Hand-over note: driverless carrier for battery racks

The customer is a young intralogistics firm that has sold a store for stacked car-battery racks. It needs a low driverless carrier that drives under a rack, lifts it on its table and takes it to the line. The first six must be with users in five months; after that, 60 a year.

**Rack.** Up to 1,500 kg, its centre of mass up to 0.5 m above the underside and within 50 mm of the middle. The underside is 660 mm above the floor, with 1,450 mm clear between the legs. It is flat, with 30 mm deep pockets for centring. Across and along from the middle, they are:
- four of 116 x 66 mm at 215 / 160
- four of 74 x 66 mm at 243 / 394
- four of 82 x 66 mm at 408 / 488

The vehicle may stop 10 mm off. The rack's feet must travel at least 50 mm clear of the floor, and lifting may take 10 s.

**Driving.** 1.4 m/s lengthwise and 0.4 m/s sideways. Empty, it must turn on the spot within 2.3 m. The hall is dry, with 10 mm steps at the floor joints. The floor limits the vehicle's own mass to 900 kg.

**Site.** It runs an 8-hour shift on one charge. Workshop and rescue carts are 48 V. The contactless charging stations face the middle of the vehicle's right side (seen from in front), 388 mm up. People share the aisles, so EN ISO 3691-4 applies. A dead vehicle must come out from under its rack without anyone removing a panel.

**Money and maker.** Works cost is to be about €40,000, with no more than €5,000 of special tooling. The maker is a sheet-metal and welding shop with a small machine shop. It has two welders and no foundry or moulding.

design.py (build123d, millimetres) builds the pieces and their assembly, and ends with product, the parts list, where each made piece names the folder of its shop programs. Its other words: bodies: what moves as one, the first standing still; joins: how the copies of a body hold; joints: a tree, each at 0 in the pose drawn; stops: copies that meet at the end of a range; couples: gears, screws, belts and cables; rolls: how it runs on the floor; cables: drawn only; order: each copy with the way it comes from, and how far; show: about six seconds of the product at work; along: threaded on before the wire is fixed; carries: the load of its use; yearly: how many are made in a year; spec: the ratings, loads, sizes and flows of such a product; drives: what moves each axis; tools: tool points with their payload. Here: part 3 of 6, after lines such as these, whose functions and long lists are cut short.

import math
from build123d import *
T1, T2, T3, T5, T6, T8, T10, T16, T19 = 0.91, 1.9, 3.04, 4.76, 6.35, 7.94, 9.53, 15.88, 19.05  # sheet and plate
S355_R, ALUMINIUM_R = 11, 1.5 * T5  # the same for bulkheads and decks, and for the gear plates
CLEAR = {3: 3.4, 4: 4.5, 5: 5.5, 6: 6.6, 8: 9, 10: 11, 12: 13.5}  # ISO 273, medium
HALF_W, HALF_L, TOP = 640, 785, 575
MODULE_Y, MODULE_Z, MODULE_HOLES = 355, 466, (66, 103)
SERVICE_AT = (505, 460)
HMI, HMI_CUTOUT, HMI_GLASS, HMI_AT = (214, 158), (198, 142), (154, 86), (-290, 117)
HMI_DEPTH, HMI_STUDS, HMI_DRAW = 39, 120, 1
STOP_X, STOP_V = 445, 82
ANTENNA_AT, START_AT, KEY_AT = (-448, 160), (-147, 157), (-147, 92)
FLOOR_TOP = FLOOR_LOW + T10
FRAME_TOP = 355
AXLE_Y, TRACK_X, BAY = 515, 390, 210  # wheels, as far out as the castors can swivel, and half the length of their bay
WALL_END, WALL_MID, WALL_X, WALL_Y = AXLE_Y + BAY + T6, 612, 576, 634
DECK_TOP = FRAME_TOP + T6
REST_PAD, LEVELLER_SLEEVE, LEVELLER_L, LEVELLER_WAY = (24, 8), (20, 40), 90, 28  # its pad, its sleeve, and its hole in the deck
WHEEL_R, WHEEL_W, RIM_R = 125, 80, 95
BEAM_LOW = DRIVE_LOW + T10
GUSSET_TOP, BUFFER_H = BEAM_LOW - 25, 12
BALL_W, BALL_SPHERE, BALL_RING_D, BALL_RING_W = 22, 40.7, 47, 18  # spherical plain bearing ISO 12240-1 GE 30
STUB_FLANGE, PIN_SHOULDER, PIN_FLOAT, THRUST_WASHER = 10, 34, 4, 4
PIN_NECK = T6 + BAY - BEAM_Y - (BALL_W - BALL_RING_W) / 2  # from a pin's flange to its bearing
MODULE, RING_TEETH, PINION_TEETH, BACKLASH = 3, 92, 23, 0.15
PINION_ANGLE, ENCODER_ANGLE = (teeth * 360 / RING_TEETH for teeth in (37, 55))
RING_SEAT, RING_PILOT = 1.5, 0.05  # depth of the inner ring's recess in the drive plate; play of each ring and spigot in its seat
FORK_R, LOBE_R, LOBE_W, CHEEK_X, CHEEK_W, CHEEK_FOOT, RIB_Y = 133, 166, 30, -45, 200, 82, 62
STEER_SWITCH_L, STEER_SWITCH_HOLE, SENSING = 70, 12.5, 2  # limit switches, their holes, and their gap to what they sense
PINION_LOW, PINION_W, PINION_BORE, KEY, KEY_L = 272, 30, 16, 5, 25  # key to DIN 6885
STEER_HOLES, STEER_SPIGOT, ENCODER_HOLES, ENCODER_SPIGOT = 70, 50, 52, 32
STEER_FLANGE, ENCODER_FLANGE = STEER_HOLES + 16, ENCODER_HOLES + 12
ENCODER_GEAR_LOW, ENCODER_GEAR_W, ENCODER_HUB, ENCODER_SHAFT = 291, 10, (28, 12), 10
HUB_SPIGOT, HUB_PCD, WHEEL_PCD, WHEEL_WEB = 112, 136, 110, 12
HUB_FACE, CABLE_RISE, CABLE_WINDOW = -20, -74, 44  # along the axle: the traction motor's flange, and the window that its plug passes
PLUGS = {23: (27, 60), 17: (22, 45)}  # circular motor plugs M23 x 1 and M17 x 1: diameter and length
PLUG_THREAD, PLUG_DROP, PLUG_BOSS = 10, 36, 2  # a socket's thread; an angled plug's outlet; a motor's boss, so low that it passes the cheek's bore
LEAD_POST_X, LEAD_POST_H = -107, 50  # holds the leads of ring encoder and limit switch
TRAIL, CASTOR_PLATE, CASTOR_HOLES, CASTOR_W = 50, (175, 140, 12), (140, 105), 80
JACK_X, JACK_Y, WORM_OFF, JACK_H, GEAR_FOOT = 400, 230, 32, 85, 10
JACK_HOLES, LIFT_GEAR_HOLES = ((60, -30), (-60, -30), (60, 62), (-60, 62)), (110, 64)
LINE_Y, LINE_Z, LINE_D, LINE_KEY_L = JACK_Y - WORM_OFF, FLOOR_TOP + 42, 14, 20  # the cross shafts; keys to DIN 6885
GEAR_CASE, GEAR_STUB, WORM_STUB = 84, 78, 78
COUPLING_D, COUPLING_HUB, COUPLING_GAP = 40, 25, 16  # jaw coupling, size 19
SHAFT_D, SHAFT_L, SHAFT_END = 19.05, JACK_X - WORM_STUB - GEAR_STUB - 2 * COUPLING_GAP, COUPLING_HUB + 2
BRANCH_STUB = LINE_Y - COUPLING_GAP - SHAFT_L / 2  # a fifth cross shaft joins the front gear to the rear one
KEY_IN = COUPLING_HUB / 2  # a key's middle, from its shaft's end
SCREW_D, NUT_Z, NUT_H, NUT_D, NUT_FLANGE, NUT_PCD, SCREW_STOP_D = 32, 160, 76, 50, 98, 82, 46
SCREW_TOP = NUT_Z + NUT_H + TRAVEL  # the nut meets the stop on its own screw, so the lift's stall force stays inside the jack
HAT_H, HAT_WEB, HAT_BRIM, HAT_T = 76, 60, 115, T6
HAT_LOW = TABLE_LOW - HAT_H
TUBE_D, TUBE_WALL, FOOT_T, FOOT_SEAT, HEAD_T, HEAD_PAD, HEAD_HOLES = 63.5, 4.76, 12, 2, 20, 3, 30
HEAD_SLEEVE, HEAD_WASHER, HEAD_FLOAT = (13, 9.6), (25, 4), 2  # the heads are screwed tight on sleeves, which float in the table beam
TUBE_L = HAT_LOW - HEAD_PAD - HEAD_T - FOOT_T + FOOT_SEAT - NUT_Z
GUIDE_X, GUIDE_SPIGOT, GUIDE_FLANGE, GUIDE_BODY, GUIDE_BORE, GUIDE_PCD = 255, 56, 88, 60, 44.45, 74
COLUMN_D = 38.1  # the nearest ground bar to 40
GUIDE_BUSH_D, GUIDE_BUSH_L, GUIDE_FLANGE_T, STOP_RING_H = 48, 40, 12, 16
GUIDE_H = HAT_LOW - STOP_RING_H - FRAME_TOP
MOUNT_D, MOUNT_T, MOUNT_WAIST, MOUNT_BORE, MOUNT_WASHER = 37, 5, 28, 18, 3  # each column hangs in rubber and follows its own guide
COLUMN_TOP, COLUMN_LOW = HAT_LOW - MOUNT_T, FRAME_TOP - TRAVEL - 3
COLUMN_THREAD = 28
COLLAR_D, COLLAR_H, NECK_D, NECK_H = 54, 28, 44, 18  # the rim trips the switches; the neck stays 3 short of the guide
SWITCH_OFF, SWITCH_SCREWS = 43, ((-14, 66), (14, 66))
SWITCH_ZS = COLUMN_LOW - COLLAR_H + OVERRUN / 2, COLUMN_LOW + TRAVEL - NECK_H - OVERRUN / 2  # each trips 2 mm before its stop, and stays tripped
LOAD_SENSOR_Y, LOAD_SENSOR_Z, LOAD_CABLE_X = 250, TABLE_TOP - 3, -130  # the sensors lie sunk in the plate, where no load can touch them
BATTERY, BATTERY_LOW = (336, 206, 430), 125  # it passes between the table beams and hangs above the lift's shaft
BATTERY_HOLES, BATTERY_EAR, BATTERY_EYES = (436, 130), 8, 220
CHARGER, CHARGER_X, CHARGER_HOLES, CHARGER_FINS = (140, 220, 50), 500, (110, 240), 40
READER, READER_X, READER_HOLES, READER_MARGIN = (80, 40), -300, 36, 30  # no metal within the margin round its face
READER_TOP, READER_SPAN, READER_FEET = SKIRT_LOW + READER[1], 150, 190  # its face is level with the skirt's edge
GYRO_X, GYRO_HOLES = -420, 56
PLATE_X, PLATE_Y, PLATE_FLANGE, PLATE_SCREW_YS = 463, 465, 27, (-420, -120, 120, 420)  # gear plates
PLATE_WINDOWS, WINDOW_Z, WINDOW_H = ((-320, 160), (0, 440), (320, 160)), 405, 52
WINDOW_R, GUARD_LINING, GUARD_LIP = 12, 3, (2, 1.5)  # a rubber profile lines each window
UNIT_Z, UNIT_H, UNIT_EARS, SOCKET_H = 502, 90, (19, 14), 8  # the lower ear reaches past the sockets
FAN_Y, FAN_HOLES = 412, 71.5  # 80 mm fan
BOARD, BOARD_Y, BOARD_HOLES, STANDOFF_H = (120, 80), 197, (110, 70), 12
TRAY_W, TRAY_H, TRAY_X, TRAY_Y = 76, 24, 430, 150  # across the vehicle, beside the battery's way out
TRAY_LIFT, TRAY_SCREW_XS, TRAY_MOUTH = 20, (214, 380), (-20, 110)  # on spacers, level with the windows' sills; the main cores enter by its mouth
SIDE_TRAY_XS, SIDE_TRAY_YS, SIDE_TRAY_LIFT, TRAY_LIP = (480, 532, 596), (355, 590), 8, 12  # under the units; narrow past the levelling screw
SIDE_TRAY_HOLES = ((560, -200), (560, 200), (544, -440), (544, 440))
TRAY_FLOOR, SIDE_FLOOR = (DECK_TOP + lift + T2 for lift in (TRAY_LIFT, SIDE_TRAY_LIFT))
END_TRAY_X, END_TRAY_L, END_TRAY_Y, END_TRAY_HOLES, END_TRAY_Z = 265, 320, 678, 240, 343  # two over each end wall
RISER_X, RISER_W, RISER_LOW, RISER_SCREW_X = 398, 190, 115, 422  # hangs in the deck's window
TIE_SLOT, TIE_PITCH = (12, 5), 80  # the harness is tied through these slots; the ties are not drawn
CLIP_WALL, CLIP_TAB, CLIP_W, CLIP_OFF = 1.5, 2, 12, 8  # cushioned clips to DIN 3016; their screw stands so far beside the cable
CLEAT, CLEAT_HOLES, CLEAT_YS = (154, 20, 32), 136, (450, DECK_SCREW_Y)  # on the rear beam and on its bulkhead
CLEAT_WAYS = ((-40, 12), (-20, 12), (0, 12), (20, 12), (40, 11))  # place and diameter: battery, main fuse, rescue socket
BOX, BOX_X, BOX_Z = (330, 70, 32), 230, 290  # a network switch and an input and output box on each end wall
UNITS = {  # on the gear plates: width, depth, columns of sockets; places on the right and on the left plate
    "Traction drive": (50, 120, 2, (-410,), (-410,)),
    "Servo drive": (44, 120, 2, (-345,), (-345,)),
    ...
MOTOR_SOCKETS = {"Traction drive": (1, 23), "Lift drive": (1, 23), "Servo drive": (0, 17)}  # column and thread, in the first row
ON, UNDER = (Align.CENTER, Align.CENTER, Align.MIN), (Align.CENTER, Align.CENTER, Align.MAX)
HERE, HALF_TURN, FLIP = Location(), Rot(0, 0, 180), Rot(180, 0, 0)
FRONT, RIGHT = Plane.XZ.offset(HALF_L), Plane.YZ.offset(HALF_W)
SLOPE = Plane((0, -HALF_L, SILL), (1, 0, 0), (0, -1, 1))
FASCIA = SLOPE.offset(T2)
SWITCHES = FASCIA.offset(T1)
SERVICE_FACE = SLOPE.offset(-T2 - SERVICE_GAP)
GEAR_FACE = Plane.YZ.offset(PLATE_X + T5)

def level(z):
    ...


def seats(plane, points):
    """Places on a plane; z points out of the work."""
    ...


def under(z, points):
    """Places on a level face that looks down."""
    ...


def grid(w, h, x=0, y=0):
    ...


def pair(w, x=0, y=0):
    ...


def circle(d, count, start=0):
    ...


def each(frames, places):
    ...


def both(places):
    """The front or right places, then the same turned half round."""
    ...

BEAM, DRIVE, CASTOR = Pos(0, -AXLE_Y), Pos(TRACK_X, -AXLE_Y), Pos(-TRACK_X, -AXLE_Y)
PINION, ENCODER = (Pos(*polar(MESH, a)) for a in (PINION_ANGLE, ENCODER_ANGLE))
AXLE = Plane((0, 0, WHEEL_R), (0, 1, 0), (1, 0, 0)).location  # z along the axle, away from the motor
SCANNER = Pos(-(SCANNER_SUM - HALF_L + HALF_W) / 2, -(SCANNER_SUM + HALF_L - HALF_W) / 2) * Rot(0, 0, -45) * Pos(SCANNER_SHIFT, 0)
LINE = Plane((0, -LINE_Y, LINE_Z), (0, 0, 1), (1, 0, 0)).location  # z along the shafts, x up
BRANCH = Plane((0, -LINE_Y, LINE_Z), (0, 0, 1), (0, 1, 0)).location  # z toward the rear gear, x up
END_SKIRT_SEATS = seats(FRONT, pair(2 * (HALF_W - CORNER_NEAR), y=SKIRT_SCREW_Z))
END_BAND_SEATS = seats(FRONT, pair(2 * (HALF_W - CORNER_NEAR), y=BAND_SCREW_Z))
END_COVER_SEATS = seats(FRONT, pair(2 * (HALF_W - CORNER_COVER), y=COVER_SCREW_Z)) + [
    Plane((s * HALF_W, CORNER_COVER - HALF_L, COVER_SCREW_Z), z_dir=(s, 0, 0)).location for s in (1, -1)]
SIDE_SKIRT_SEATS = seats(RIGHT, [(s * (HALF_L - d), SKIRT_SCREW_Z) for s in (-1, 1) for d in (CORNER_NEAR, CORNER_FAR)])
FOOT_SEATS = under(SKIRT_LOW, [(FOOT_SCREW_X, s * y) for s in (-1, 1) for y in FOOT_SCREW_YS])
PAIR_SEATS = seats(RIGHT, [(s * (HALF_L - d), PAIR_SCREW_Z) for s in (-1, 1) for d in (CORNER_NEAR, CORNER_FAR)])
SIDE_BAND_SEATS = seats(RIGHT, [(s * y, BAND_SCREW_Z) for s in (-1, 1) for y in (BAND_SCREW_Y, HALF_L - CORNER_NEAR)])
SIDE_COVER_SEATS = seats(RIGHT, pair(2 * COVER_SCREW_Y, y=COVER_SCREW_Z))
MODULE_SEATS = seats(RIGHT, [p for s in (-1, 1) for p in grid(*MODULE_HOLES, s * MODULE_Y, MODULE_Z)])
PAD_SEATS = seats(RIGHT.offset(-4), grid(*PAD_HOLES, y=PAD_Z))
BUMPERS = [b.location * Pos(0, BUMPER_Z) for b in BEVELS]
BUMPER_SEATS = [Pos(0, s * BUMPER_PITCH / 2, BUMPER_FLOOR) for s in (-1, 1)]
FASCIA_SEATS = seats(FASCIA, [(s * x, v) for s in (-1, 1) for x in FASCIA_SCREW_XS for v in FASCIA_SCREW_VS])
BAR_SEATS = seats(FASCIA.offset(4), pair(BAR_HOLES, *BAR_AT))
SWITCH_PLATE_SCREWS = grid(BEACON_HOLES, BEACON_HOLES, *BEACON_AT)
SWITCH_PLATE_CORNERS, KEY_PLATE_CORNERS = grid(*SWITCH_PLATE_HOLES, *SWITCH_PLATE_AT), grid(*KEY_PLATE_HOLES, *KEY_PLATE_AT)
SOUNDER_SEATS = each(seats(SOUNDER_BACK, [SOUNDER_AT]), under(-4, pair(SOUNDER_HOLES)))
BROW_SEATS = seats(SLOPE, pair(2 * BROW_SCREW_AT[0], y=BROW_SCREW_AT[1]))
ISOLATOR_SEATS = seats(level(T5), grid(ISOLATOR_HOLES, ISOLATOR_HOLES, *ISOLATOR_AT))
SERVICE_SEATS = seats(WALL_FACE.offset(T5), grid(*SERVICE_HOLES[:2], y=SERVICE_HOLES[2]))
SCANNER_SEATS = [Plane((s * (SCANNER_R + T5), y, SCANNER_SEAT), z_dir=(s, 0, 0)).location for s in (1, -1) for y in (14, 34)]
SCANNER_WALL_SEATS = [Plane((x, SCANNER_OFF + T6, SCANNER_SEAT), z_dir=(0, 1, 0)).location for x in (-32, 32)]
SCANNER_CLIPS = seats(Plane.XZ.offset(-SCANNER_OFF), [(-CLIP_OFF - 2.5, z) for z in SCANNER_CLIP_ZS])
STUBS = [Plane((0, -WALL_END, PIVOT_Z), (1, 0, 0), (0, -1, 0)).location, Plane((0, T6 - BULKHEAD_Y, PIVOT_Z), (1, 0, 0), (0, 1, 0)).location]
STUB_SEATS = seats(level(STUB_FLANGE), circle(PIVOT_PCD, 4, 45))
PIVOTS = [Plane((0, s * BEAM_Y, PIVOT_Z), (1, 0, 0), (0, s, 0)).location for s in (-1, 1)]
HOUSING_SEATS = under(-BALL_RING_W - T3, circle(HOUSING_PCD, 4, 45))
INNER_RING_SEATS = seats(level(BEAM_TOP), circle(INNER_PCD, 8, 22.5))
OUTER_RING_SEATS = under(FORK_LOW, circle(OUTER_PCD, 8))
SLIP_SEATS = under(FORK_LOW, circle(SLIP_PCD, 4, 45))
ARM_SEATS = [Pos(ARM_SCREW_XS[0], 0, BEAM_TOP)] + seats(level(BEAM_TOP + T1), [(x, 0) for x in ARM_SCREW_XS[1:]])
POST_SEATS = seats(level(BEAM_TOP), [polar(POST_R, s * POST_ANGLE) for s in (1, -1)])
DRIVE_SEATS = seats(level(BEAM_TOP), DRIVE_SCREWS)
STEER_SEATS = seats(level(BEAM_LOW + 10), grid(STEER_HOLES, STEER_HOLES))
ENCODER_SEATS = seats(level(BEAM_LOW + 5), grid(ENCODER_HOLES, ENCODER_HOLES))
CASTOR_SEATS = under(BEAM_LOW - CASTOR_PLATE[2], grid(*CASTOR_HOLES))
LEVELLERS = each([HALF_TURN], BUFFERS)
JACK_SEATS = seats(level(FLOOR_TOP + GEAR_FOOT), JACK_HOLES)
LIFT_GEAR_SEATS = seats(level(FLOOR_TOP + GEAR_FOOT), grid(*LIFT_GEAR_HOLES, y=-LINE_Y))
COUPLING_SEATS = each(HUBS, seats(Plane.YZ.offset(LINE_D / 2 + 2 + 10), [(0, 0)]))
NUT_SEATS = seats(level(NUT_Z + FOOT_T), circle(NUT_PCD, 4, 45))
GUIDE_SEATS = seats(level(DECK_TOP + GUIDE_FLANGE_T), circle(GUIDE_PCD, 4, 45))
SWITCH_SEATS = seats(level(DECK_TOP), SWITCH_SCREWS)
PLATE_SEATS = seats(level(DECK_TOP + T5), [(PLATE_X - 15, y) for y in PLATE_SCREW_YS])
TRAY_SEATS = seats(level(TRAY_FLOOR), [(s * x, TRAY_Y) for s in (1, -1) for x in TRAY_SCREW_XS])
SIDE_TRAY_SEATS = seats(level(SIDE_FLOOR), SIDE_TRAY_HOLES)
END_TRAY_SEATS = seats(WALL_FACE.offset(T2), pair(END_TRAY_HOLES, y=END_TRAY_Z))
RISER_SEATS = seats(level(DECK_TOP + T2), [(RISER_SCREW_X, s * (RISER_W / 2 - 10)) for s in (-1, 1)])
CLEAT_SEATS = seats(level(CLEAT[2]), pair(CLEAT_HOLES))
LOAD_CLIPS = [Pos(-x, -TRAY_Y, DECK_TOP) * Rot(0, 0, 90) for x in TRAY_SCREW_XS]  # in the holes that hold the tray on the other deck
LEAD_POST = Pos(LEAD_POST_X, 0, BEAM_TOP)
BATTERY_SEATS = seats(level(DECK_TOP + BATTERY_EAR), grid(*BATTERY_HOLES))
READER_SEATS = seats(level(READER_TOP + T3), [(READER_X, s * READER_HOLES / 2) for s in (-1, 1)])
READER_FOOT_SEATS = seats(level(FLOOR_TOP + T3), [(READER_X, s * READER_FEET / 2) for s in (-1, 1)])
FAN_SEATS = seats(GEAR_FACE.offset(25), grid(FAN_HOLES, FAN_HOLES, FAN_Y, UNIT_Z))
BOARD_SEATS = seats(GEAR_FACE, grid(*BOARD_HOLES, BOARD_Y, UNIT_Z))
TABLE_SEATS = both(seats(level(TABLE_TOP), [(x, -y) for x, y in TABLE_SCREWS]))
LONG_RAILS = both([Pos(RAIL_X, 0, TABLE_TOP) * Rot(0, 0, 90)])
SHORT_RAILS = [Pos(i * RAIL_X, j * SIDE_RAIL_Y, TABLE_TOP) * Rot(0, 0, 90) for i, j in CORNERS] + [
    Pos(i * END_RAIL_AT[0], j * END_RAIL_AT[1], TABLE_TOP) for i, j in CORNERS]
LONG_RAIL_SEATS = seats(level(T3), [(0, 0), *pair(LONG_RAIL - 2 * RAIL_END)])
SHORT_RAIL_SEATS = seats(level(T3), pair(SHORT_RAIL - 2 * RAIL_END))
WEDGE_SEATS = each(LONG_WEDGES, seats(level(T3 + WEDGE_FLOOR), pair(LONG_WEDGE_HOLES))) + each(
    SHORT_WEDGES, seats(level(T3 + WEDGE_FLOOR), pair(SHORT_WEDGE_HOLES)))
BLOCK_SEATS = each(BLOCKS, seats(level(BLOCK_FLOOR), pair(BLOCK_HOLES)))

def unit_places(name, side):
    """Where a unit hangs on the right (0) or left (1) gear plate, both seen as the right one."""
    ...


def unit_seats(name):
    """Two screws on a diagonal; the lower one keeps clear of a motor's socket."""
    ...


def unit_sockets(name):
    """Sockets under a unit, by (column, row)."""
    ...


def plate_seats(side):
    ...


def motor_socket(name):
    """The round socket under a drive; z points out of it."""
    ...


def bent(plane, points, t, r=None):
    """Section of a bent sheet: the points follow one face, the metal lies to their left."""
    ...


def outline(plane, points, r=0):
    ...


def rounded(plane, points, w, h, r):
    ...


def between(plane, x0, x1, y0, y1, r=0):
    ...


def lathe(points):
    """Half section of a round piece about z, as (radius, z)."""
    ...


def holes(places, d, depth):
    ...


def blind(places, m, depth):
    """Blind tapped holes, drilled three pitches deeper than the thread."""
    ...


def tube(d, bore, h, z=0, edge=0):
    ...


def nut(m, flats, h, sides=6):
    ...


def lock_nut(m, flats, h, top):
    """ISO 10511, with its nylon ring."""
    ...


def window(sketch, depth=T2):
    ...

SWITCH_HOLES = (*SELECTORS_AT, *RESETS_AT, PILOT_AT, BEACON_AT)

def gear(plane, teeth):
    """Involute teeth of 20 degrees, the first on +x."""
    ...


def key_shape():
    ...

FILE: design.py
def make_encoder_gear():
    hub, hub_h = ENCODER_HUB
    with BuildPart() as wheel:
        extrude(gear(Plane.XY, PINION_TEETH), ENCODER_GEAR_W)
        Cylinder(hub / 2, hub_h, align=UNDER)
        holes([Pos(0, 0, ENCODER_GEAR_W)], ENCODER_SHAFT, ENCODER_GEAR_W + hub_h)
        holes(seats(Plane.YZ.offset(hub / 2), [(0, -hub_h / 2)]), 4, hub / 2)
    return wheel.part


def make_ring_encoder():
    spigot = (ENCODER_SPIGOT - RING_PILOT) / 2
    with BuildPart() as encoder:
        extrude(rounded(level(BEAM_LOW), [(0, 0)], ENCODER_FLANGE, ENCODER_FLANGE, 5), 5)
        revolve(lathe([(0, BEAM_LOW - 6), (spigot, BEAM_LOW - 6), (spigot, BEAM_LOW), (27, BEAM_LOW),
                       (27, BEAM_LOW + 42), (25, BEAM_LOW + 44), (0, BEAM_LOW + 44)]), Axis.Z)
        holes(under(BEAM_LOW - 6, [(0, 0)]), ENCODER_SHAFT + 0.05, 30)
        holes(ENCODER_SEATS, CLEAR[4], 5)
    return encoder.part


def make_encoder_shaft():
    low = ENCODER_GEAR_LOW - ENCODER_HUB[1]
    with BuildPart() as shaft:
        with Locations((0, 0, low)):
            Cylinder((ENCODER_SHAFT - 0.02) / 2, BEAM_LOW + 24 - low, align=ON)
        extrude(between(level(low), ENCODER_SHAFT / 2 - 1, ENCODER_SHAFT, -5, 5), ENCODER_HUB[1], mode=Mode.SUBTRACT)
    return shaft.part


# ================================================================ servo motors; z = 0 is the flange, the shaft points to -z
MOTORS = {80: (110, 38, 24, 19), 60: (78, 34, 24, 14)}  # frame: stator, brake, encoder, shaft
MOTOR_PLUG = {80: 23, 60: 17}
GEAR_INPUT = 14  # how far a rotor's pinion reaches into its gear

def receptacle(frame):
    """Where a motor's plug seats; z points out of the socket."""
    return Plane((0, frame / 2 + PLUG_BOSS, MOTORS[frame][0] - 14), (1, 0, 0), (0, 1, 0)).location


def motor_stator(frame):
    length, brake, encoder, shaft = MOTORS[frame]
    with BuildPart() as stator:
        Box(frame, frame, length, align=ON)
        chamfer(stator.edges().filter_by(Axis.Z), frame / 9)
        holes([Pos(0, 0, length)], shaft + 0.06, length)  # the two bearings
        holes([Pos(0, 0, length - 14)], 0.55 * frame + 1, length - 28)
        extrude(rounded(Plane.XZ.offset(-frame / 2), [(0, length - 14)], 28, 26, 3), -PLUG_BOSS)  # socket for the hybrid cable
        with Locations(receptacle(frame)):
            Cylinder(MOTOR_PLUG[frame] / 2, PLUG_THREAD, align=ON)
    return stator.part


def straight_plug(m):
    """z = 0 lies on its socket."""
    d, length = PLUGS[m]
    with BuildPart() as plug:
        Cylinder(d / 2, length, align=ON)
        chamfer(plug.edges().group_by(Axis.Z)[-1], 3)
        holes([FLIP], m, PLUG_THREAD + 2)
    return plug.part


def angled_plug(m):
    """Its cable leaves along x."""
    d, length = PLUGS[m]
    with BuildPart() as plug:
        Cylinder(d / 2, PLUG_DROP - d / 2, align=ON)
        with Locations((0, 0, PLUG_DROP)):
            Box(d + 1, d + 1, d)
        with Locations(Plane((0, 0, PLUG_DROP), z_dir=(1, 0, 0)).location):
            Cylinder(d / 2 - 1, length, align=ON)
        holes([FLIP], m, PLUG_THREAD + 2)
    return plug.part


def make_lift_plug():
    return straight_plug(23)


def make_angled_plug():
    return angled_plug(23)


def make_steering_plug():
    return straight_plug(17)


def make_servo_plug():
    return angled_plug(17)


def motor_brake(frame):
    length, brake, encoder, shaft = MOTORS[frame]
    with BuildPart() as housing:
        add(tube(frame - 4, shaft + 1, brake, length))
        holes([Pos(0, 0, length + brake - 8)], 0.7 * frame + 1, 7)  # room for the friction disc
    return housing.part


def motor_encoder(frame):
    length, brake, encoder, shaft = MOTORS[frame]
    with BuildPart() as cap:
        with Locations((0, 0, length + brake)):
            Cylinder(frame / 2 - 5, encoder, align=ON)
        fillet(cap.edges().group_by(Axis.Z)[-1], 4)
        holes(under(length + brake, [(0, 0)]), frame / 2, encoder - 8)
    return cap.part


def motor_rotor(frame):
    length, brake, encoder, shaft = MOTORS[frame]
    r, magnets, disc, code, end = shaft / 2, 0.275 * frame, 0.35 * frame, frame / 4 - 2, length + brake
    with BuildPart() as rotor:
        revolve(lathe([(0, -GEAR_INPUT), (r, -GEAR_INPUT), (r, 14.1), (magnets, 14.1), (magnets, length - 14.1), (r, length - 14.1),
                       (r, end - 14.5), (disc, end - 14.5), (disc, end - 8.5), (r, end - 8.5), (r, end + 6), (code, end + 6),
                       (code, end + 8), (0, end + 8)]), Axis.Z)
    return rotor.part


def make_traction_stator():
    return motor_stator(80)


def make_traction_brake():
    return motor_brake(80)


def make_traction_encoder():
    return motor_encoder(80)


def make_traction_rotor():
    return motor_rotor(80)


def make_steering_stator():
    return motor_stator(60)


def make_steering_feedback():
    """Without a brake, the encoder's cap follows a plain end shield."""
    with BuildPart() as cap:
        add([motor_brake(60), motor_encoder(60)])
    return cap.part


def make_steering_rotor():
    return motor_rotor(60)


def make_lift_stator():
    return motor_stator(80)


def make_lift_brake():
    return motor_brake(80)


def make_lift_encoder():
    return motor_encoder(80)


def make_lift_rotor():
    return motor_rotor(80)


STEER_GEAR_TOP = BEAM_LOW + 82


def make_steering_gear_case():
    spigot = (STEER_SPIGOT - RING_PILOT) / 2
    with BuildPart() as case:
        extrude(rounded(level(BEAM_LOW), [(0, 0)], STEER_FLANGE, STEER_FLANGE, 8), 10)
        revolve(lathe([(0, BEAM_LOW - 6), (spigot, BEAM_LOW - 6), (spigot, BEAM_LOW), (32, BEAM_LOW),
                       (32, STEER_GEAR_TOP), (0, STEER_GEAR_TOP)]), Axis.Z)
        holes([Pos(0, 0, STEER_GEAR_TOP)], 20.06, STEER_GEAR_TOP)
        holes([Pos(0, 0, STEER_GEAR_TOP - 6)], 50, 46)
        holes(STEER_SEATS, CLEAR[6], 10)
    return case.part


def make_steering_output():
    """Planet carrier and output shaft."""
    r, shoulder, top = (PINION_BORE - 0.01) / 2, PINION_LOW + PINION_W, STEER_GEAR_TOP - GEAR_INPUT - 0.5
    with BuildPart() as shaft:
        revolve(lathe([(0, PINION_LOW + 0.5), (r, PINION_LOW + 0.5), (r, shoulder), (10, shoulder), (10, STEER_GEAR_TOP - 51.9),
                       (24, STEER_GEAR_TOP - 51.9), (24, top), (0, top)]), Axis.Z)
        extrude(key_shape(), KEY, mode=Mode.SUBTRACT)
        holes(under(PINION_LOW, [(0, 0)]), 5, 14)
    return shaft.part


def make_hub_spindle():
    """The hub gear's fixed part; z runs along the axle."""
    spigot, flange = HUB_SPIGOT / 2 - 0.03, HUB_PCD / 2 + 9
    with BuildPart() as spindle:
        revolve(lathe([(53, CHEEK_X - 8), (spigot, CHEEK_X - 8), (spigot, CHEEK_X), (flange, CHEEK_X), (flange, CHEEK_X + 14), (60, CHEEK_X + 14),
                       (60, -12), (64, -12), (64, 0), (60, 0), (60, 12), (12, 12), (12, HUB_FACE), (53, HUB_FACE)]), Axis.Z)
        holes(under(CHEEK_X, circle(HUB_PCD, 8, 22.5)), 8, 14)
    return spindle.part


def make_hub_drum():
    """The hub gear's ring and output flange."""
    face = WHEEL_W / 2 - WHEEL_WEB
    with BuildPart() as drum:
        revolve(lathe([(0, HUB_FACE + GEAR_INPUT + 0.5), (11, HUB_FACE + GEAR_INPUT + 0.5), (11, 12.5), (60.05, 12.5), (60.05, 0.05), (64.05, 0.05),
                       (64.05, -12.05), (60.05, -12.05), (60.05, CHEEK_X + 16), (75, CHEEK_X + 16), (75, face), (34.97, face),
                       (34.97, face + 7), (34, face + 8), (0, face + 8)]), Axis.Z)
        holes(seats(level(face), circle(WHEEL_PCD, 6)), 10, 14)
    return drum.part


def tyre(width):
    with BuildPart() as tread:
        add(tube(2 * WHEEL_R, 2 * RIM_R, width, -width / 2, 4))
    return tread.part


def make_wheel_centre():
    w = WHEEL_W / 2
    with BuildPart() as centre:
        revolve(lathe([(35, w - WHEEL_WEB), (82, w - WHEEL_WEB), (84, -w), (RIM_R, -w), (RIM_R, w), (35, w)]), Axis.Z)
        holes(seats(level(w), circle(WHEEL_PCD, 6)), CLEAR[10], WHEEL_WEB)
    return centre.part


def make_wheel_tyre():
    return tyre(WHEEL_W)


def make_castor_plate():
    low = BEAM_LOW - CASTOR_PLATE[2]
    with BuildPart() as plate:
        extrude(rounded(level(low), [(0, 0)], *CASTOR_PLATE[:2], 12), CASTOR_PLATE[2])
        revolve(lathe([(0, low), (0, low - 20), (45, low - 20), (45, low - 10), (40, low - 10), (40, low)]), Axis.Z)
        holes(CASTOR_SEATS, CLEAR[12], CASTOR_PLATE[2])
    return plate.part


def make_castor_nut():
    return lock_nut(12, 18, 10.8, 14.4)


def make_castor_fork():
    top, gap = BEAM_LOW - CASTOR_PLATE[2], CASTOR_W / 2 + 3
    with BuildPart() as fork:
        revolve(lathe([(0, top - 32), (60, top - 32), (60, top - 0.1), (40.05, top - 0.1), (40.05, top - 9.95), (45.05, top - 9.95),
                       (45.05, top - 20.05), (0, top - 20.05)]), Axis.Z)
        leg = [(-42, top - 30), (TRAIL - 28, WHEEL_R - 22), (TRAIL + 28, WHEEL_R - 22), (TRAIL + 28, WHEEL_R + 30), (42, top - 30)]
        for s in (1, -1):
            extrude(outline(Plane.YZ.offset(s * gap), leg), s * 8)
        with Locations(Pos(0, TRAIL) * AXLE):
            Cylinder(12.5, 2 * gap + 28)
    return fork.part


def make_castor_wheel():
    w, hub = CASTOR_W / 2, CASTOR_W / 2 + 2.9
    with BuildPart() as wheel:
        half = [(12.53, hub), (32, hub), (34, 6), (RIM_R - 10, 6), (RIM_R - 8, w), (RIM_R, w)]
        revolve(lathe([(r, -z) for r, z in half] + half[::-1]), Axis.Z)
    return wheel.part


def make_castor_tyre():
    return tyre(CASTOR_W)


# ================================================================ lift
def line_keys(*zs):
    """Keys or their seats in a shaft along z, toward +x."""
    with BuildSketch(Plane.YZ.offset(LINE_D / 2 - 3)) as keys:
        with Locations(*[(0, z) for z in zs]):
            SlotOverall(LINE_KEY_L, KEY, rotation=90)
    return keys.sketch


def make_line_key():
    with BuildPart() as key:
        extrude(line_keys(0), KEY)
    return key.part


def line_shaft(reach, middle):
    """Runs through a gear along z, with a key seat at each end."""
    with BuildPart() as shaft:
        Cylinder(LINE_D / 2 - 0.01, 2 * reach)
        Cylinder(middle / 2, 40)
        extrude(line_keys(KEY_IN - reach, reach - KEY_IN), KEY, mode=Mode.SUBTRACT)
    return shaft.part


def branch_shaft():
    """The third shaft of a bevel gear, square to the other two."""
    r = LINE_D / 2 - 0.01
    with BuildPart() as shaft:
        revolve(lathe([(0, 20.5), (14, 20.5), (14, 29.9), (r, 29.9), (r, BRANCH_STUB), (0, BRANCH_STUB)]), Axis.Z)
        extrude(line_keys(BRANCH_STUB - KEY_IN), KEY, mode=Mode.SUBTRACT)
    return shaft.part


LIFT_GEAR_TOP = LINE_Z + 20 + 0.5 + GEAR_INPUT


def make_bevel_case():
    with BuildPart() as case:
        extrude(rounded(level(FLOOR_TOP), [(0, -LINE_Y)], LIFT_GEAR_HOLES[0] + 24, LIFT_GEAR_HOLES[1] + 24, 8), GEAR_FOOT)
        extrude(rounded(level(FLOOR_TOP), [(0, -LINE_Y)], GEAR_CASE, GEAR_CASE, 8), LIFT_GEAR_TOP - FLOOR_TOP)
        holes([LINE * Pos(0, 0, 50)], LINE_D + 0.04, 100)
        holes([LINE * Pos(0, 0, 20.1)], 42, 40.2)
        holes([BRANCH * Pos(0, 0, 50)], LINE_D + 0.04, 50)
        holes([BRANCH * Pos(0, 0, 30)], 29, 16)
        holes(LIFT_GEAR_SEATS, CLEAR[10], GEAR_FOOT)
    return case.part


def make_bevel_input():
    return branch_shaft()


def make_bevel_output():
    return line_shaft(GEAR_STUB, 40)


def make_lift_gear_case():
    with BuildPart() as case:
        add(make_bevel_case())
        holes([Pos(0, -LINE_Y, LIFT_GEAR_TOP)], MOTORS[80][3] + 2, 30)
    return case.part


def make_lift_branch():
    return branch_shaft()


def make_lift_output():
    return line_shaft(GEAR_STUB, 40)


def make_jack_worm():
    return line_shaft(WORM_STUB, 18)


WORM_WHEEL_R = WORM_OFF - 9.5


def make_jack_case():
    line = Pos(0, JACK_Y) * LINE
    with BuildPart() as case:
        extrude(between(level(FLOOR_TOP), -73, 73, -48, 75, 10), GEAR_FOOT)
        extrude(between(level(FLOOR_TOP), -42, 42, -42, 52, 14), JACK_H - 10)
        with Locations((0, 0, FLOOR_TOP)):
            Cylinder(36, JACK_H, align=ON)
        holes([Pos(0, 0, FLOOR_TOP + JACK_H)], SCREW_D + 0.06, JACK_H - 10)
        holes([Pos(0, 0, LINE_Z + 14.05)], 2 * WORM_WHEEL_R + 2, 28.1)  # worm wheel between its thrust bearings
        holes([line * Pos(0, 0, 50)], LINE_D + 0.04, 100)
        holes([line * Pos(0, 0, 20.1)], 20, 40.2)
        holes(JACK_SEATS, CLEAR[10], GEAR_FOOT)
    return case.part


def make_jack_screw():
    r = SCREW_D / 2
    with BuildPart() as screw:
        revolve(lathe([(0, FLOOR_TOP + 12), (r, FLOOR_TOP + 12), (r, LINE_Z - 14), (WORM_WHEEL_R, LINE_Z - 14), (WORM_WHEEL_R, LINE_Z + 14),
                       (r, LINE_Z + 14), (r, SCREW_TOP - 2), (r - 2, SCREW_TOP), (0, SCREW_TOP)]), Axis.Z)
        blind([Pos(0, 0, SCREW_TOP)], 12, 24)
    return screw.part


def make_screw_stop():
    return tube(SCREW_STOP_D, CLEAR[12], T10)


def make_ball_nut():
    # the jack's nut with its adapter flange, which is wider than that of DIN 69051, drawn as one
    with BuildPart() as nut:
        add([tube(NUT_FLANGE, SCREW_D + 0.06, 14, NUT_Z - 14), tube(NUT_D - 0.05, SCREW_D + 0.06, NUT_H, NUT_Z)])
        holes(NUT_SEATS, 6, FOOT_T + 14)
    return nut.part


def make_coupling():
    # two keyed hubs and the polyurethane spider between their jaws, drawn as one
    half = COUPLING_GAP / 2 + COUPLING_HUB
    with BuildPart() as coupling:
        add(tube(COUPLING_D, LINE_D, 2 * half, -half, 1))
        extrude(between(Plane.XY, 0, LINE_D / 2 + 2.3, -KEY / 2, KEY / 2), half, both=True, mode=Mode.SUBTRACT)
        for z in (-COUPLING_GAP / 2, COUPLING_GAP / 2 - 2):
            add(tube(COUPLING_D + 2, COUPLING_D - 6, 2, z), mode=Mode.SUBTRACT)
        holes(each(COUPLING_SEATS, [Pos(0, 0, 2)]), 5, 13)
    return coupling.part


def make_cross_shaft():
    r, end, body = (LINE_D - 0.03) / 2, SHAFT_L / 2, SHAFT_D / 2
    half = [(body, end - SHAFT_END), (r, end - SHAFT_END), (r, end - 0.5), (r - 0.5, end), (0, end)]
    with BuildPart() as shaft:
        revolve(lathe([(x, -z) for x, z in half[::-1]] + half), Axis.Z)
        extrude(line_keys(KEY_IN - end, end - KEY_IN), KEY, mode=Mode.SUBTRACT)
    return shaft.part


def make_lift_foot():
    with BuildPart() as foot:
        rim, bore, seat, floor = NUT_FLANGE / 2, NUT_D / 2 + 0.1, TUBE_D / 2 + 0.15, FOOT_T - FOOT_SEAT  # the seat centres the tube for welding
        revolve(lathe([(bore + 1, 0), (rim - 0.5, 0), (rim, 0.5), (rim, FOOT_T), (seat, FOOT_T), (seat, floor), (bore, floor), (bore, 1)]), Axis.Z)
        holes(each([Pos(0, 0, -NUT_Z)], NUT_SEATS), CLEAR[6], FOOT_T)
    return foot.part


def make_lift_tube():
    return tube(TUBE_D, TUBE_D - 2 * TUBE_WALL, TUBE_L)


def make_lift_head():
    r, spigot = TUBE_D / 2, TUBE_D / 2 - TUBE_WALL - 0.25
    with BuildPart() as head:
        revolve(lathe([(0, -6), (spigot - 1, -6), (spigot, -5), (spigot, 0), (r, 0), (r, HEAD_T - 1), (r - 1, HEAD_T), (0, HEAD_T)]), Axis.Z)
        holes(seats(level(HEAD_T), pair(HEAD_HOLES)), 10, HEAD_T + 6)
    return head.part


def make_head_pad():
    """Lets the head float, and keeps bending out of the screw."""
    with BuildPart() as pad:
        Cylinder(TUBE_D / 2 - 1, HEAD_PAD, align=UNDER)
        holes(seats(Plane.XY, pair(HEAD_HOLES)), HEAD_SLEEVE[0], HEAD_PAD)
    return pad.part


def make_head_sleeve():
    d, length = HEAD_SLEEVE
    return tube(d, 10.2, length, -length)


def make_head_washer():
    return tube(HEAD_WASHER[0], 10.5, HEAD_WASHER[1])


def make_column_mount():
    """One of two rubber halves, as fitted; z = 0 lies on the table beam."""
    with BuildPart() as mount:
        add([tube(MOUNT_D, MOUNT_BORE, MOUNT_T), tube(MOUNT_WAIST, MOUNT_BORE, HAT_T / 2, -HAT_T / 2)])
    return mount.part


def make_mount_sleeve():
    return tube(MOUNT_BORE, 12.2, 2 * MOUNT_T + HAT_T)


def make_mount_washer():
    return tube(MOUNT_D, 13, MOUNT_WASHER)


def make_guide_housing():
    """z = 0 is the deck's underside."""
    spigot, flange, body, bore, seat = GUIDE_SPIGOT / 2, GUIDE_FLANGE / 2, GUIDE_BODY / 2, GUIDE_BORE / 2, GUIDE_BUSH_D / 2
    top = T6 + GUIDE_FLANGE_T
    with BuildPart() as housing:
        revolve(lathe([(seat + 0.5, 0), (spigot - 1, 0), (spigot, 1), (spigot, T6), (flange, T6), (flange, top), (body, top), (body, GUIDE_H - 1),
                       (body - 1, GUIDE_H), (seat + 0.5, GUIDE_H), (seat, GUIDE_H - 0.5), (seat, GUIDE_H - GUIDE_BUSH_L), (bore, GUIDE_H - GUIDE_BUSH_L),
                       (bore, GUIDE_BUSH_L), (seat, GUIDE_BUSH_L), (seat, 0.5)]), Axis.Z)
        holes(each([Pos(0, 0, -FRAME_TOP)], GUIDE_SEATS), CLEAR[6], GUIDE_FLANGE_T)
    return housing.part


def make_guide_bush():
    r, bore, h = GUIDE_BUSH_D / 2 + 0.04, COLUMN_D / 2 + 0.05, GUIDE_BUSH_L  # 0.08 tight; 0.1 of play, 0.07 when pressed in
    with BuildPart() as bush:
        revolve(lathe([(bore, 0), (r, 0), (r, h - 1), (r - 0.5, h), (bore + 0.5, h), (bore, h - 0.5)]), Axis.Z)
    return bush.part


def make_guide_column():
    with BuildPart() as column:
        Cylinder(COLUMN_D / 2, COLUMN_TOP - COLUMN_LOW, align=ON)
        chamfer(column.edges().filter_by(GeomType.CIRCLE), 1)
        blind([Pos(0, 0, COLUMN_TOP - COLUMN_LOW), FLIP], 12, COLUMN_THREAD)
    return column.part


def make_column_collar():
    bore, neck, rim = CLEAR[12] / 2, NECK_D / 2, COLLAR_D / 2
    with BuildPart() as collar:
        revolve(lathe([(bore, -COLLAR_H), (rim - 0.5, -COLLAR_H), (rim, 0.5 - COLLAR_H), (rim, -NECK_H), (neck, -NECK_H),
                       (neck, -0.5), (neck - 0.5, 0), (bore, 0)]), Axis.Z)
    return collar.part


def make_down_stop():
    """Bonded on the guide housing; it also wipes the column."""
    return tube(GUIDE_BODY, COLUMN_D + 0.1, STOP_RING_H, HAT_LOW - STOP_RING_H, 2)


def make_switch_bracket():
    """Hangs beside a guide, whose collar stands before one switch at each end of the stroke."""
    with BuildPart() as bracket:
        extrude(bent(Plane.YZ, [(SWITCH_OFF + 34, FRAME_TOP), (SWITCH_OFF, FRAME_TOP), (SWITCH_OFF, SWITCH_ZS[0] - 18)], T5), 24, both=True)
        holes(SWITCH_SEATS, 5, T6 + T5)
        holes(seats(Plane.XZ.offset(-SWITCH_OFF), [(0, z) for z in SWITCH_ZS]), 12, T5)  # M12 x 1
    return bracket.part


SENSOR_L = 45


def barrel_sensor(length):
    """M12 x 1; z = 0 is its sensing face."""
    with BuildPart() as switch:
        revolve(lathe([(0, -length), (4.5, -length), (4.5, 9 - length), (6, 9 - length), (6, 0), (0, 0)]), Axis.Z)
    return switch.part


def make_proximity_switch():
    return barrel_sensor(SENSOR_L)


def make_steering_switch():
    return barrel_sensor(STEER_SWITCH_L)


def make_load_sensor():
    return barrel_sensor(SENSOR_L)


def make_sensor_nut():
    return nut(12, 17, 4)


def make_steering_switch_nut():
    return make_sensor_nut()


# ================================================================ electrics
def gear_plate(side):
    """Stands on a deck; its upper flange carries the side cover."""
    x, top = PLATE_X + T5, TOP - T2
    section = [(PLATE_X - PLATE_FLANGE, DECK_TOP), (x, DECK_TOP), (x, top - T5), (x + PLATE_FLANGE, top - T5)]
    with BuildPart() as plate:
        extrude(bent(Plane.XZ, section, T5, ALUMINIUM_R), PLATE_Y, both=True)
        for y, width in PLATE_WINDOWS:
            window(rounded(GEAR_FACE, [(y, WINDOW_Z)], width, WINDOW_H, WINDOW_R), T5)
        holes(seats(GEAR_FACE, [(FAN_Y, UNIT_Z)]), 76, T5)
        holes(PLATE_SEATS, CLEAR[6], T5)
        holes(plate_seats(side) + FAN_SEATS, 4, 25 + T5)
        if side:
            holes(BOARD_SEATS, 3, T5)
    return plate.part


def make_power_plate():
    return gear_plate(0)


def make_control_plate():
    return gear_plate(1)


def edge_guard(width):
    """Lines a window of a gear plate and grips both its faces; z = 0 is the outer one."""
    over, lip = GUARD_LIP
    frame = lambda z, by: rounded(level(z), [(0, 0)], width + 2 * by, WINDOW_H + 2 * by, WINDOW_R + by)
    with BuildPart() as guard:
        extrude(frame(0, 0), -T5)
        extrude(frame(0, over), lip)
        extrude(frame(-T5, over), -lip)
        window(frame(lip, -GUARD_LINING), T5 + 2 * lip)
    return guard.part


def make_short_edge_guard():
    return edge_guard(PLATE_WINDOWS[0][1])


def make_long_edge_guard():
    return edge_guard(PLATE_WINDOWS[1][1])


def make_unit(name):
    """A unit for the gear plate, with two ears, cooling slots and its sockets underneath."""
    width, depth = UNITS[name][:2]
    with BuildPart() as unit:
        Box(width, UNIT_H, depth, align=ON)
        chamfer(unit.edges().group_by(Axis.Z)[-1], 2)
        extrude(between(Plane.XY, -width / 2, width / 2, -UNIT_H / 2 - UNIT_EARS[0], UNIT_H / 2 + UNIT_EARS[1]), 3)
        window(rounded(level(depth), [(0, 8 * k) for k in range(5)], width - 16, 3, 0), 2)
        holes(unit_seats(name), CLEAR[4], 3)
        with Locations(*unit_sockets(name).values()):
            Box(18, 2 * SOCKET_H, 22)
        if name in MOTOR_SOCKETS:
            with Locations(motor_socket(name)):
                Cylinder(MOTOR_SOCKETS[name][1] / 2, PLUG_THREAD, align=ON)
    return unit.part


def make_fan():
    with BuildPart() as fan:
        extrude(rounded(Plane.XY, [(0, 0)], 80, 80, 4), 25)
        holes([Pos(0, 0, 25)], 76, 25)
        Cylinder(16, 23, align=ON)
        with PolarLocations(26.5, 7):
            with Locations((0, 0, 12)):
                Box(25, 16, 1.5, rotation=(35, 0, 0))
        holes(seats(level(25), grid(FAN_HOLES, FAN_HOLES)), CLEAR[4], 25)
    return fan.part


def make_lamp_board():
    with BuildPart() as board:
        extrude(rounded(Plane.XY, [(0, 0)], *BOARD, 0), 1.6)
        holes(seats(level(1.6), grid(*BOARD_HOLES)), 3.2, 1.6)
    return board.part


def make_standoff():
    with BuildPart() as standoff:
        with BuildSketch():
            RegularPolygon(2.75, 6, major_radius=False)
        extrude(amount=STANDOFF_H)
        Cylinder(1.5, 5, align=UNDER)
        holes([Pos(0, 0, STANDOFF_H)], 3, 7)
    return standoff.part


def stations(reach):
    """Places for ties along a tray."""
    count = int(reach // TIE_PITCH)
    return [TIE_PITCH * k for k in range(-count, count + 1)]


def make_cable_tray():
    near, far, low = TRAY_Y - TRAY_W / 2, TRAY_Y + TRAY_W / 2, TRAY_FLOOR - T2
    with BuildPart() as tray:
        extrude(bent(Plane.YZ, [(near, low + TRAY_H), (near, low), (far, low), (far, low + TRAY_H)], T2), TRAY_X, both=True)
        window(between(level(low + TRAY_H), *TRAY_MOUTH, far - 8, far + 1), TRAY_H)
        window(rounded(level(TRAY_FLOOR), [(x, TRAY_Y + s * 20) for x in stations(TRAY_X) for s in (-1, 0.5)], *TIE_SLOT, 2))
        holes(TRAY_SEATS, CLEAR[5], T2)
    return tray.part


def make_side_tray():
    """Under the units of a gear plate; its narrow ends reach out to the end trays."""
    (inner, narrow, outer), (wide, length), low = SIDE_TRAY_XS, SIDE_TRAY_YS, SIDE_FLOOR - T2
    with BuildPart() as tray:
        extrude(bent(Plane.XZ, [(inner, low + TRAY_LIP), (inner, low), (narrow, low)], T2), length, both=True)
        extrude(bent(Plane.XZ, [(narrow, low), (outer, low), (outer, low + TRAY_LIP)], T2), wide, both=True)
        extrude(rounded(level(low), [(x - 6, y) for x, y in SIDE_TRAY_HOLES[2:]], 36, 24, 4), T2)
        slots = [(x, y) for y in stations(length - 10) for x in range(inner + 14, outer - 10 if abs(y) < wide else narrow, 28)]
        window(rounded(level(SIDE_FLOOR), slots, *TIE_SLOT[::-1], 2))
        holes(SIDE_TRAY_SEATS, CLEAR[5], T2)
    return tray.part


def make_end_tray():
    """A shelf over the end wall, screwed to its outside."""
    low = SIDE_FLOOR - T2
    section = [(-WALL_END, END_TRAY_Z - 10), (-WALL_END, low), (-END_TRAY_Y, low), (-END_TRAY_Y, low + TRAY_LIP)]
    with BuildPart() as tray:
        extrude(bent(Plane.YZ, section, T2), END_TRAY_L / 2, both=True)
        window(rounded(level(SIDE_FLOOR), [(x, -END_TRAY_Y - d) for x in stations(END_TRAY_L / 2 - 10) for d in (14, 40)], *TIE_SLOT, 2))
        holes(END_TRAY_SEATS, CLEAR[5], T2)
    return tray.part


def make_riser():
    """The leads from the floor are tied up its face, and leave over its rounded edge."""
    with BuildPart() as riser:
        extrude(bent(Plane.XZ, [(RISER_X + T2, RISER_LOW), (RISER_X + T2, DECK_TOP), (RISER_SCREW_X + 10, DECK_TOP)], T2), RISER_W / 2, both=True)
        slots = [(y, RISER_LOW + 25 + TIE_PITCH * k) for y in range(-84, 85, 28) for k in range(3)]
        window(rounded(Plane.YZ.offset(RISER_X + T2), slots, *TIE_SLOT[::-1], 2))
        holes(RISER_SEATS, CLEAR[5], T2)
    return riser.part


def make_tray_spacer():
    return tube(12, 5.3, TRAY_LIFT, -TRAY_LIFT - T2)


def make_side_tray_spacer():
    return tube(12, 5.3, SIDE_TRAY_LIFT, -SIDE_TRAY_LIFT - T2)


def cable_clip(d):
    """Its screw stands at the origin, and the cable runs along y."""
    x, r = CLIP_OFF + d / 2, d / 2 + CLIP_WALL
    with BuildPart() as clip:
        with BuildSketch(Plane.XZ):
            add(between(Plane.XY, -6, x, 0, CLIP_TAB))
            add(between(Plane.XY, x - r, x + r, 0, 2 * r, r - 1))
            with Locations((x, r)):
                Circle(d / 2, mode=Mode.SUBTRACT)
        extrude(amount=CLIP_W / 2, both=True)
        holes([Pos(0, 0, CLIP_TAB)], 5.3, CLIP_TAB)
    return clip.part


def make_lead_clip():
    return cable_clip(5)


def make_bundle_clip():
    return cable_clip(9)


def make_motor_cable_clip():
    return cable_clip(15)


def make_lead_post():
    with BuildPart() as post:
        with BuildSketch():
            RegularPolygon(5, 6, major_radius=False)
        extrude(amount=LEAD_POST_H)
        Cylinder(2.5, 8, align=UNDER)
        holes([Pos(0, 0, LEAD_POST_H)], 5, 10)
    return post.part


def make_cleat():
    # its two halves and their steel sleeves are drawn as one
    with BuildPart() as cleat:
        extrude(rounded(Plane.XY, [(0, 0)], *CLEAT[:2], 3), CLEAT[2])
        for x, d in CLEAT_WAYS:
            holes(seats(Plane.XZ.offset(CLEAT[1] / 2), [(x, CLEAT[2] / 2)]), d, CLEAT[1])
        holes(CLEAT_SEATS, CLEAR[6], CLEAT[2])
    return cleat.part


BATTERY_TOP = BATTERY_LOW + BATTERY[2]
POLES = [(x, BATTERY[1] / 2, 450) for x in (-48, -12)]  # minus and plus of its plug
CHARGE_POLES = [(BATTERY[0] / 2, y, 410) for y in (46, 74)]  # the same of its charging port
BATTERY_DATA = [(s * BATTERY[0] / 2, -s * 14, 410) for s in (-1, 1)]  # its CAN bus goes to the computer and on to the charger


def make_battery():
    with BuildPart() as battery:
        extrude(rounded(level(BATTERY_LOW), [(0, 0)], *BATTERY[:2], 8), BATTERY[2])
        chamfer(battery.edges().group_by(Axis.Z)[-1], 4)
        extrude(rounded(level(DECK_TOP), [(0, 0)], BATTERY_HOLES[0] + 30, BATTERY_HOLES[1] + 40, 6), BATTERY_EAR)
        with Locations(*POLES):
            Box(38, 2 * SOCKET_H, 26)
        with Locations(*CHARGE_POLES):
            Box(2 * SOCKET_H, 30, 22)
        with Locations(*BATTERY_DATA):
            Cylinder(8, 2 * SOCKET_H, rotation=(0, 90, 0))
        blind(seats(level(BATTERY_TOP), pair(BATTERY_EYES)), 10, 17)  # for eye bolts
        holes(BATTERY_SEATS, CLEAR[8], BATTERY_EAR)
    return battery.part


CHARGER_SOCKETS = [(-CHARGER[0] / 2, y, CHARGER[2] / 2) for y in (-74, -46, -14, 14, 46, 74)]  # two from the pad, CAN, enable, two to the battery


def make_charger():
    """A finned case; the floor plate takes part of its heat."""
    with BuildPart() as charger:
        extrude(rounded(Plane.XY, [(0, 0)], *CHARGER[:2], 6), CHARGER[2])
        extrude(rounded(Plane.XY, [(0, 0)], CHARGER[0], CHARGER_HOLES[1] + 20, 6), 5)
        extrude(rounded(level(CHARGER[2]), [(10 * k, 0) for k in range(-6, 7)], 2.5, CHARGER[1], 0), CHARGER_FINS)
        with Locations(*CHARGER_SOCKETS):
            Cylinder(11, 2 * SOCKET_H, rotation=(0, 90, 0))
        holes(seats(level(5), grid(*CHARGER_HOLES)), CLEAR[6], 5)
    return charger.part


def make_tag_reader():
    """Hangs by its back; its face looks down."""
    side, h = READER
    with BuildPart() as reader:
        extrude(rounded(level(READER_TOP), [(READER_X, 0)], side, side, 6), -h)
        with Locations((READER_X, 0, READER_TOP)):
            Cylinder(7, T3 + SOCKET_H, align=ON)
        holes(READER_SEATS, 5, T3 + 10)
    return reader.part

def make_reader_bracket():
    """Bridges the floor's window, clear of the reader's sides."""
    half = [(READER_SPAN / 2, READER_TOP), (READER_SPAN / 2, FLOOR_TOP), (READER_FEET / 2 + 10, FLOOR_TOP)]
    with BuildPart() as bracket:
        extrude(bent(Plane.YZ.offset(READER_X), [(-y, z) for y, z in half[::-1]] + half, T3), 20, both=True)
        holes(READER_SEATS + READER_FOOT_SEATS, CLEAR[5], T3)
        holes([Pos(READER_X, 0, READER_TOP + T3)], 18, T3)
    return bracket.part


def make_gyro():
    with BuildPart() as gyro:
        extrude(rounded(Plane.XY, [(0, 0)], 40, 40, 6), 24)
        extrude(rounded(Plane.XY, [(0, 0)], GYRO_HOLES + 14, 20, 4), 5)
        Cylinder(7, 24 + SOCKET_H, align=ON)
        holes(seats(level(5), pair(GYRO_HOLES)), CLEAR[5], 5)
    return gyro.part


BOX_SOCKETS = [[(pitch * (k - (count - 1) / 2), BOX[1] / 2, 18) for k in range(count)] for count, pitch in ((9, 36), (16, 20))]  # left, right


def wall_box(sockets):
    with BuildPart() as box:
        extrude(rounded(Plane.XY, [(0, 0)], *BOX[:2], 4), BOX[2])
        extrude(rounded(Plane.XY, [(0, 0)], BOX[0] + 32, 30, 4), 5)
        with Locations(*sockets):
            Cylinder(7, 2 * SOCKET_H, rotation=(90, 0, 0))
        holes(seats(level(5), pair(BOX[0] + 16)), CLEAR[5], 5)
    return box.part


def make_end_network_box():
    return wall_box(BOX_SOCKETS[0])


def make_junction_box():
    return wall_box(BOX_SOCKETS[1])


# ================================================================ screws
HEADS = {  # diameter, height and key of each head
    "ISO4762": {3: (5.5, 3, 2.5), 4: (7, 4, 3), 5: (8.5, 5, 4), 6: (10, 6, 5), 8: (13, 8, 6), 10: (16, 10, 8), 12: (18, 12, 10)},
    "ISO7380": {3: (5.7, 1.65, 2), 4: (7.6, 2.2, 2.5), 5: (9.5, 2.75, 3), 6: (10.5, 3.3, 4)},
    "ISO10642": {4: (8.96, 2.48, 2.5), 5: (11.2, 3.1, 3)},
    "ISO4026": {4: (4, 0, 2), 5: (5, 0, 2.5)},
    "ISO4017": {12: (18, 7.5, 18)},
}


def make_screw(name):
    standard, m, length = SCREWS[name][:3]
    (d, h, key), r = HEADS[standard][m], m / 2
    head = {"ISO4762": [(r, 0), (d / 2, 0), (d / 2, 0.9 * h), (0.45 * d, h), (0, h)],
            "ISO7380": [(r, 0), (d / 2, 0), (d / 2, 0.15 * h), (0.45 * d, 0.4 * h), (0.35 * d, 0.75 * h), (0.23 * d, h), (0, h)],
            "ISO10642": [(r, -h), (d / 2, 0), (0, 0)], "ISO4026": [(r, 0), (0, 0)], "ISO4017": [(r, 0), (0, 0)]}[standard]
    with BuildPart() as screw:
        revolve(lathe([(0, -length), (r - 0.5, -length), (r, 0.5 - length), *head]), Axis.Z)
        with BuildSketch(level(head[-1][1])):
            RegularPolygon(key / 2, 6, major_radius=False)
        if standard == "ISO4017":
            extrude(amount=h)
        else:
            extrude(amount=-0.45 * m, mode=Mode.SUBTRACT)
    return screw.part


# ================================================================ where everything goes: front or right copies first
DRIVES, CASTORS = both([DRIVE]), [CASTOR, Pos(TRACK_X, AXLE_Y)]
PINIONS = each(DRIVES, [PINION * Rot(0, 0, PINION_ANGLE)])
ENCODER_GEARS = each(DRIVES, [ENCODER * Rot(0, 0, ENCODER_ANGLE)])
WHEELS, CASTOR_WHEELS = each(DRIVES, [AXLE]), each(CASTORS, [Pos(0, TRAIL) * AXLE])
TRACTION_MOTORS = each(WHEELS, [Pos(0, 0, HUB_FACE) * FLIP * Rot(0, 0, -45)])  # the socket looks down aslant, where there is room for its plug
STEERING_MOTORS = each(DRIVES, [PINION * Pos(0, 0, STEER_GEAR_TOP) * Rot(0, 0, -90)])
LIFT_MOTOR = Pos(0, -LINE_Y, LIFT_GEAR_TOP) * Rot(0, 0, -90)
BEAM_PIVOTS = both(each([BEAM], PIVOTS))
THRUST_ENDS = both(each(STUBS[1:], under(-PIN_NECK - BALL_W, [(0, 0)])))
REAR_PANEL, SERVICE_BACK = HALF_TURN * SLOPE.location, HALF_TURN * SERVICE_FACE.offset(-T5).location
SWITCH_GUIDE = HALF_TURN * Pos(GUIDE_X, -JACK_Y)
LIMIT_SWITCHES = each([SWITCH_GUIDE], seats(Plane.XZ.offset(-COLLAR_D / 2 - SENSING), [(0, z) for z in SWITCH_ZS]))
LOAD_SENSORS = both([Pos(0, -LOAD_SENSOR_Y, LOAD_SENSOR_Z)])
STOPS = both(seats(FASCIA, pair(2 * STOP_X, y=STOP_V)))
PANEL_NUTS = seats(SLOPE, (ANTENNA_AT, START_AT, KEY_AT, *SWITCH_HOLES))
SERVICE = each([HALF_TURN], seats(RIGHT, [SERVICE_AT]))
MODULES = both(seats(RIGHT, pair(2 * MODULE_Y, y=MODULE_Z)))  # right front, right rear, left rear, left front
BOARD_PLACE = HALF_TURN * GEAR_FACE.location * Pos(BOARD_Y, UNIT_Z, STANDOFF_H)
WHEEL_PLUGS, LIFT_PLUG = each(TRACTION_MOTORS, [receptacle(80)]), LIFT_MOTOR * receptacle(80)
STEERING_PLUGS = each(STEERING_MOTORS, [receptacle(60)])
DRIVE_PLUGS = both(each(unit_places("Traction drive", 0), [motor_socket("Traction drive") * Rot(0, 0, -90)])) + each(
    unit_places("Lift drive", 0), [motor_socket("Lift drive")])
SERVO_PLUGS = both(each(unit_places("Servo drive", 0), [motor_socket("Servo drive")]))
LEAD_CLIPS = both(each([SCANNER], SCANNER_CLIPS)) + LOAD_CLIPS
BUNDLE_CLIPS = each(DRIVES, [LEAD_POST * Pos(0, 0, LEAD_POST_H)])

# screws in tapped holes are set with medium threadlocker, set screws too
SCREWS = {  # standard, thread, length, places
    "End skirt screw": ("ISO7380", 6, 10, both(END_SKIRT_SEATS)),
    "Side skirt screw": ("ISO7380", 6, 10, both(SIDE_SKIRT_SEATS)),
    "Skirt foot screw": ("ISO7380", 6, 12, both(FOOT_SEATS)),
    "Bumper screw": ("ISO4762", 5, 20, both(each(BUMPERS, BUMPER_SEATS))),
    "End band screw": ("ISO7380", 6, 8, both(END_BAND_SEATS)),
    "Side band screw": ("ISO7380", 6, 8, both(PAIR_SEATS + SIDE_BAND_SEATS)),
    "End cover screw": ("ISO7380", 5, 8, both(END_COVER_SEATS)),
    "Side cover screw": ("ISO7380", 5, 8, both(SIDE_COVER_SEATS)),
    "Module screw": ("ISO7380", 4, 8, both(MODULE_SEATS)),
    "Pad screw": ("ISO4762", 4, 20, PAD_SEATS),
    "Fascia screw": ("ISO7380", 4, 6, both(FASCIA_SEATS)),
    "Lamp bar screw": ("ISO4762", 4, 12, BAR_SEATS),
    "Switch plate screw": ("ISO7380", 4, 10, seats(SWITCHES, SWITCH_PLATE_SCREWS)),
    "Plate corner screw": ("ISO7380", 3, 8, seats(SWITCHES, SWITCH_PLATE_CORNERS + KEY_PLATE_CORNERS)),
    "Brow screw": ("ISO7380", 4, 6, both(BROW_SEATS)),
    "Isolator screw": ("ISO7380", 4, 12, each([SERVICE_BACK], ISOLATOR_SEATS)),
    "Isolator bracket screw": ("ISO4762", 6, 12, each([HALF_TURN], SERVICE_SEATS)),
    "Sounder screw": ("ISO7380", 4, 8, SOUNDER_SEATS),
    "Panel clamp screw": ("ISO4762", 4, 8, each(seats(FASCIA, [HMI_AT]), under(-HMI_DEPTH - HMI_DRAW - T2, pair(HMI_STUDS)))),
    "Scanner screw": ("ISO7380", 5, 12, both(each([SCANNER], SCANNER_SEATS))),
    "Scanner wall screw": ("ISO4762", 5, 12, both(each([SCANNER], SCANNER_WALL_SEATS))),
    "Table screw": ("ISO10642", 5, 16, TABLE_SEATS),
    "Wedge screw": ("ISO4762", 6, 30, WEDGE_SEATS),
    "Block screw": ("ISO4762", 6, 25, BLOCK_SEATS),
    "Wear strip screw": ("ISO10642", 4, 10, each(LONG_RAILS, LONG_RAIL_SEATS) + each(SHORT_RAILS, SHORT_RAIL_SEATS)),
    "Stub screw": ("ISO4762", 6, 16, both(each(STUBS, STUB_SEATS))),
    "Housing screw": ("ISO4762", 6, 20, each(BEAM_PIVOTS, HOUSING_SEATS)),
    "Thrust screw": ("ISO4762", 10, 20, each(THRUST_ENDS, [Pos(0, 0, THRUST_WASHER)])),
    "Rear beam screw": ("ISO4017", 12, LEVELLER_L, each(LEVELLERS, [Pos(0, 0, GUSSET_TOP + REST_PAD[1] + LEVELLER_L)])),  # they level the frame and lock the beam
    "Drive plate screw": ("ISO4762", 8, 20, each(DRIVES, DRIVE_SEATS)),
    "Inner ring screw": ("ISO4762", 8, 35, each(DRIVES, INNER_RING_SEATS)),
    "Outer ring screw": ("ISO4762", 8, 30, each(DRIVES, OUTER_RING_SEATS)),
    "Slip ring screw": ("ISO4762", 5, 25, each(DRIVES, SLIP_SEATS)),
    "Torque arm screw": ("ISO4762", 5, 10, each(DRIVES, ARM_SEATS)),
    "Post screw": ("ISO4762", 10, 25, each(DRIVES, POST_SEATS)),
    "Steering gear screw": ("ISO4762", 6, 20, each(DRIVES, each([PINION], STEER_SEATS))),
    "Pinion screw": ("ISO4762", 5, 12, each(PINIONS, under(PINION_LOW - 2, [(0, 0)]))),
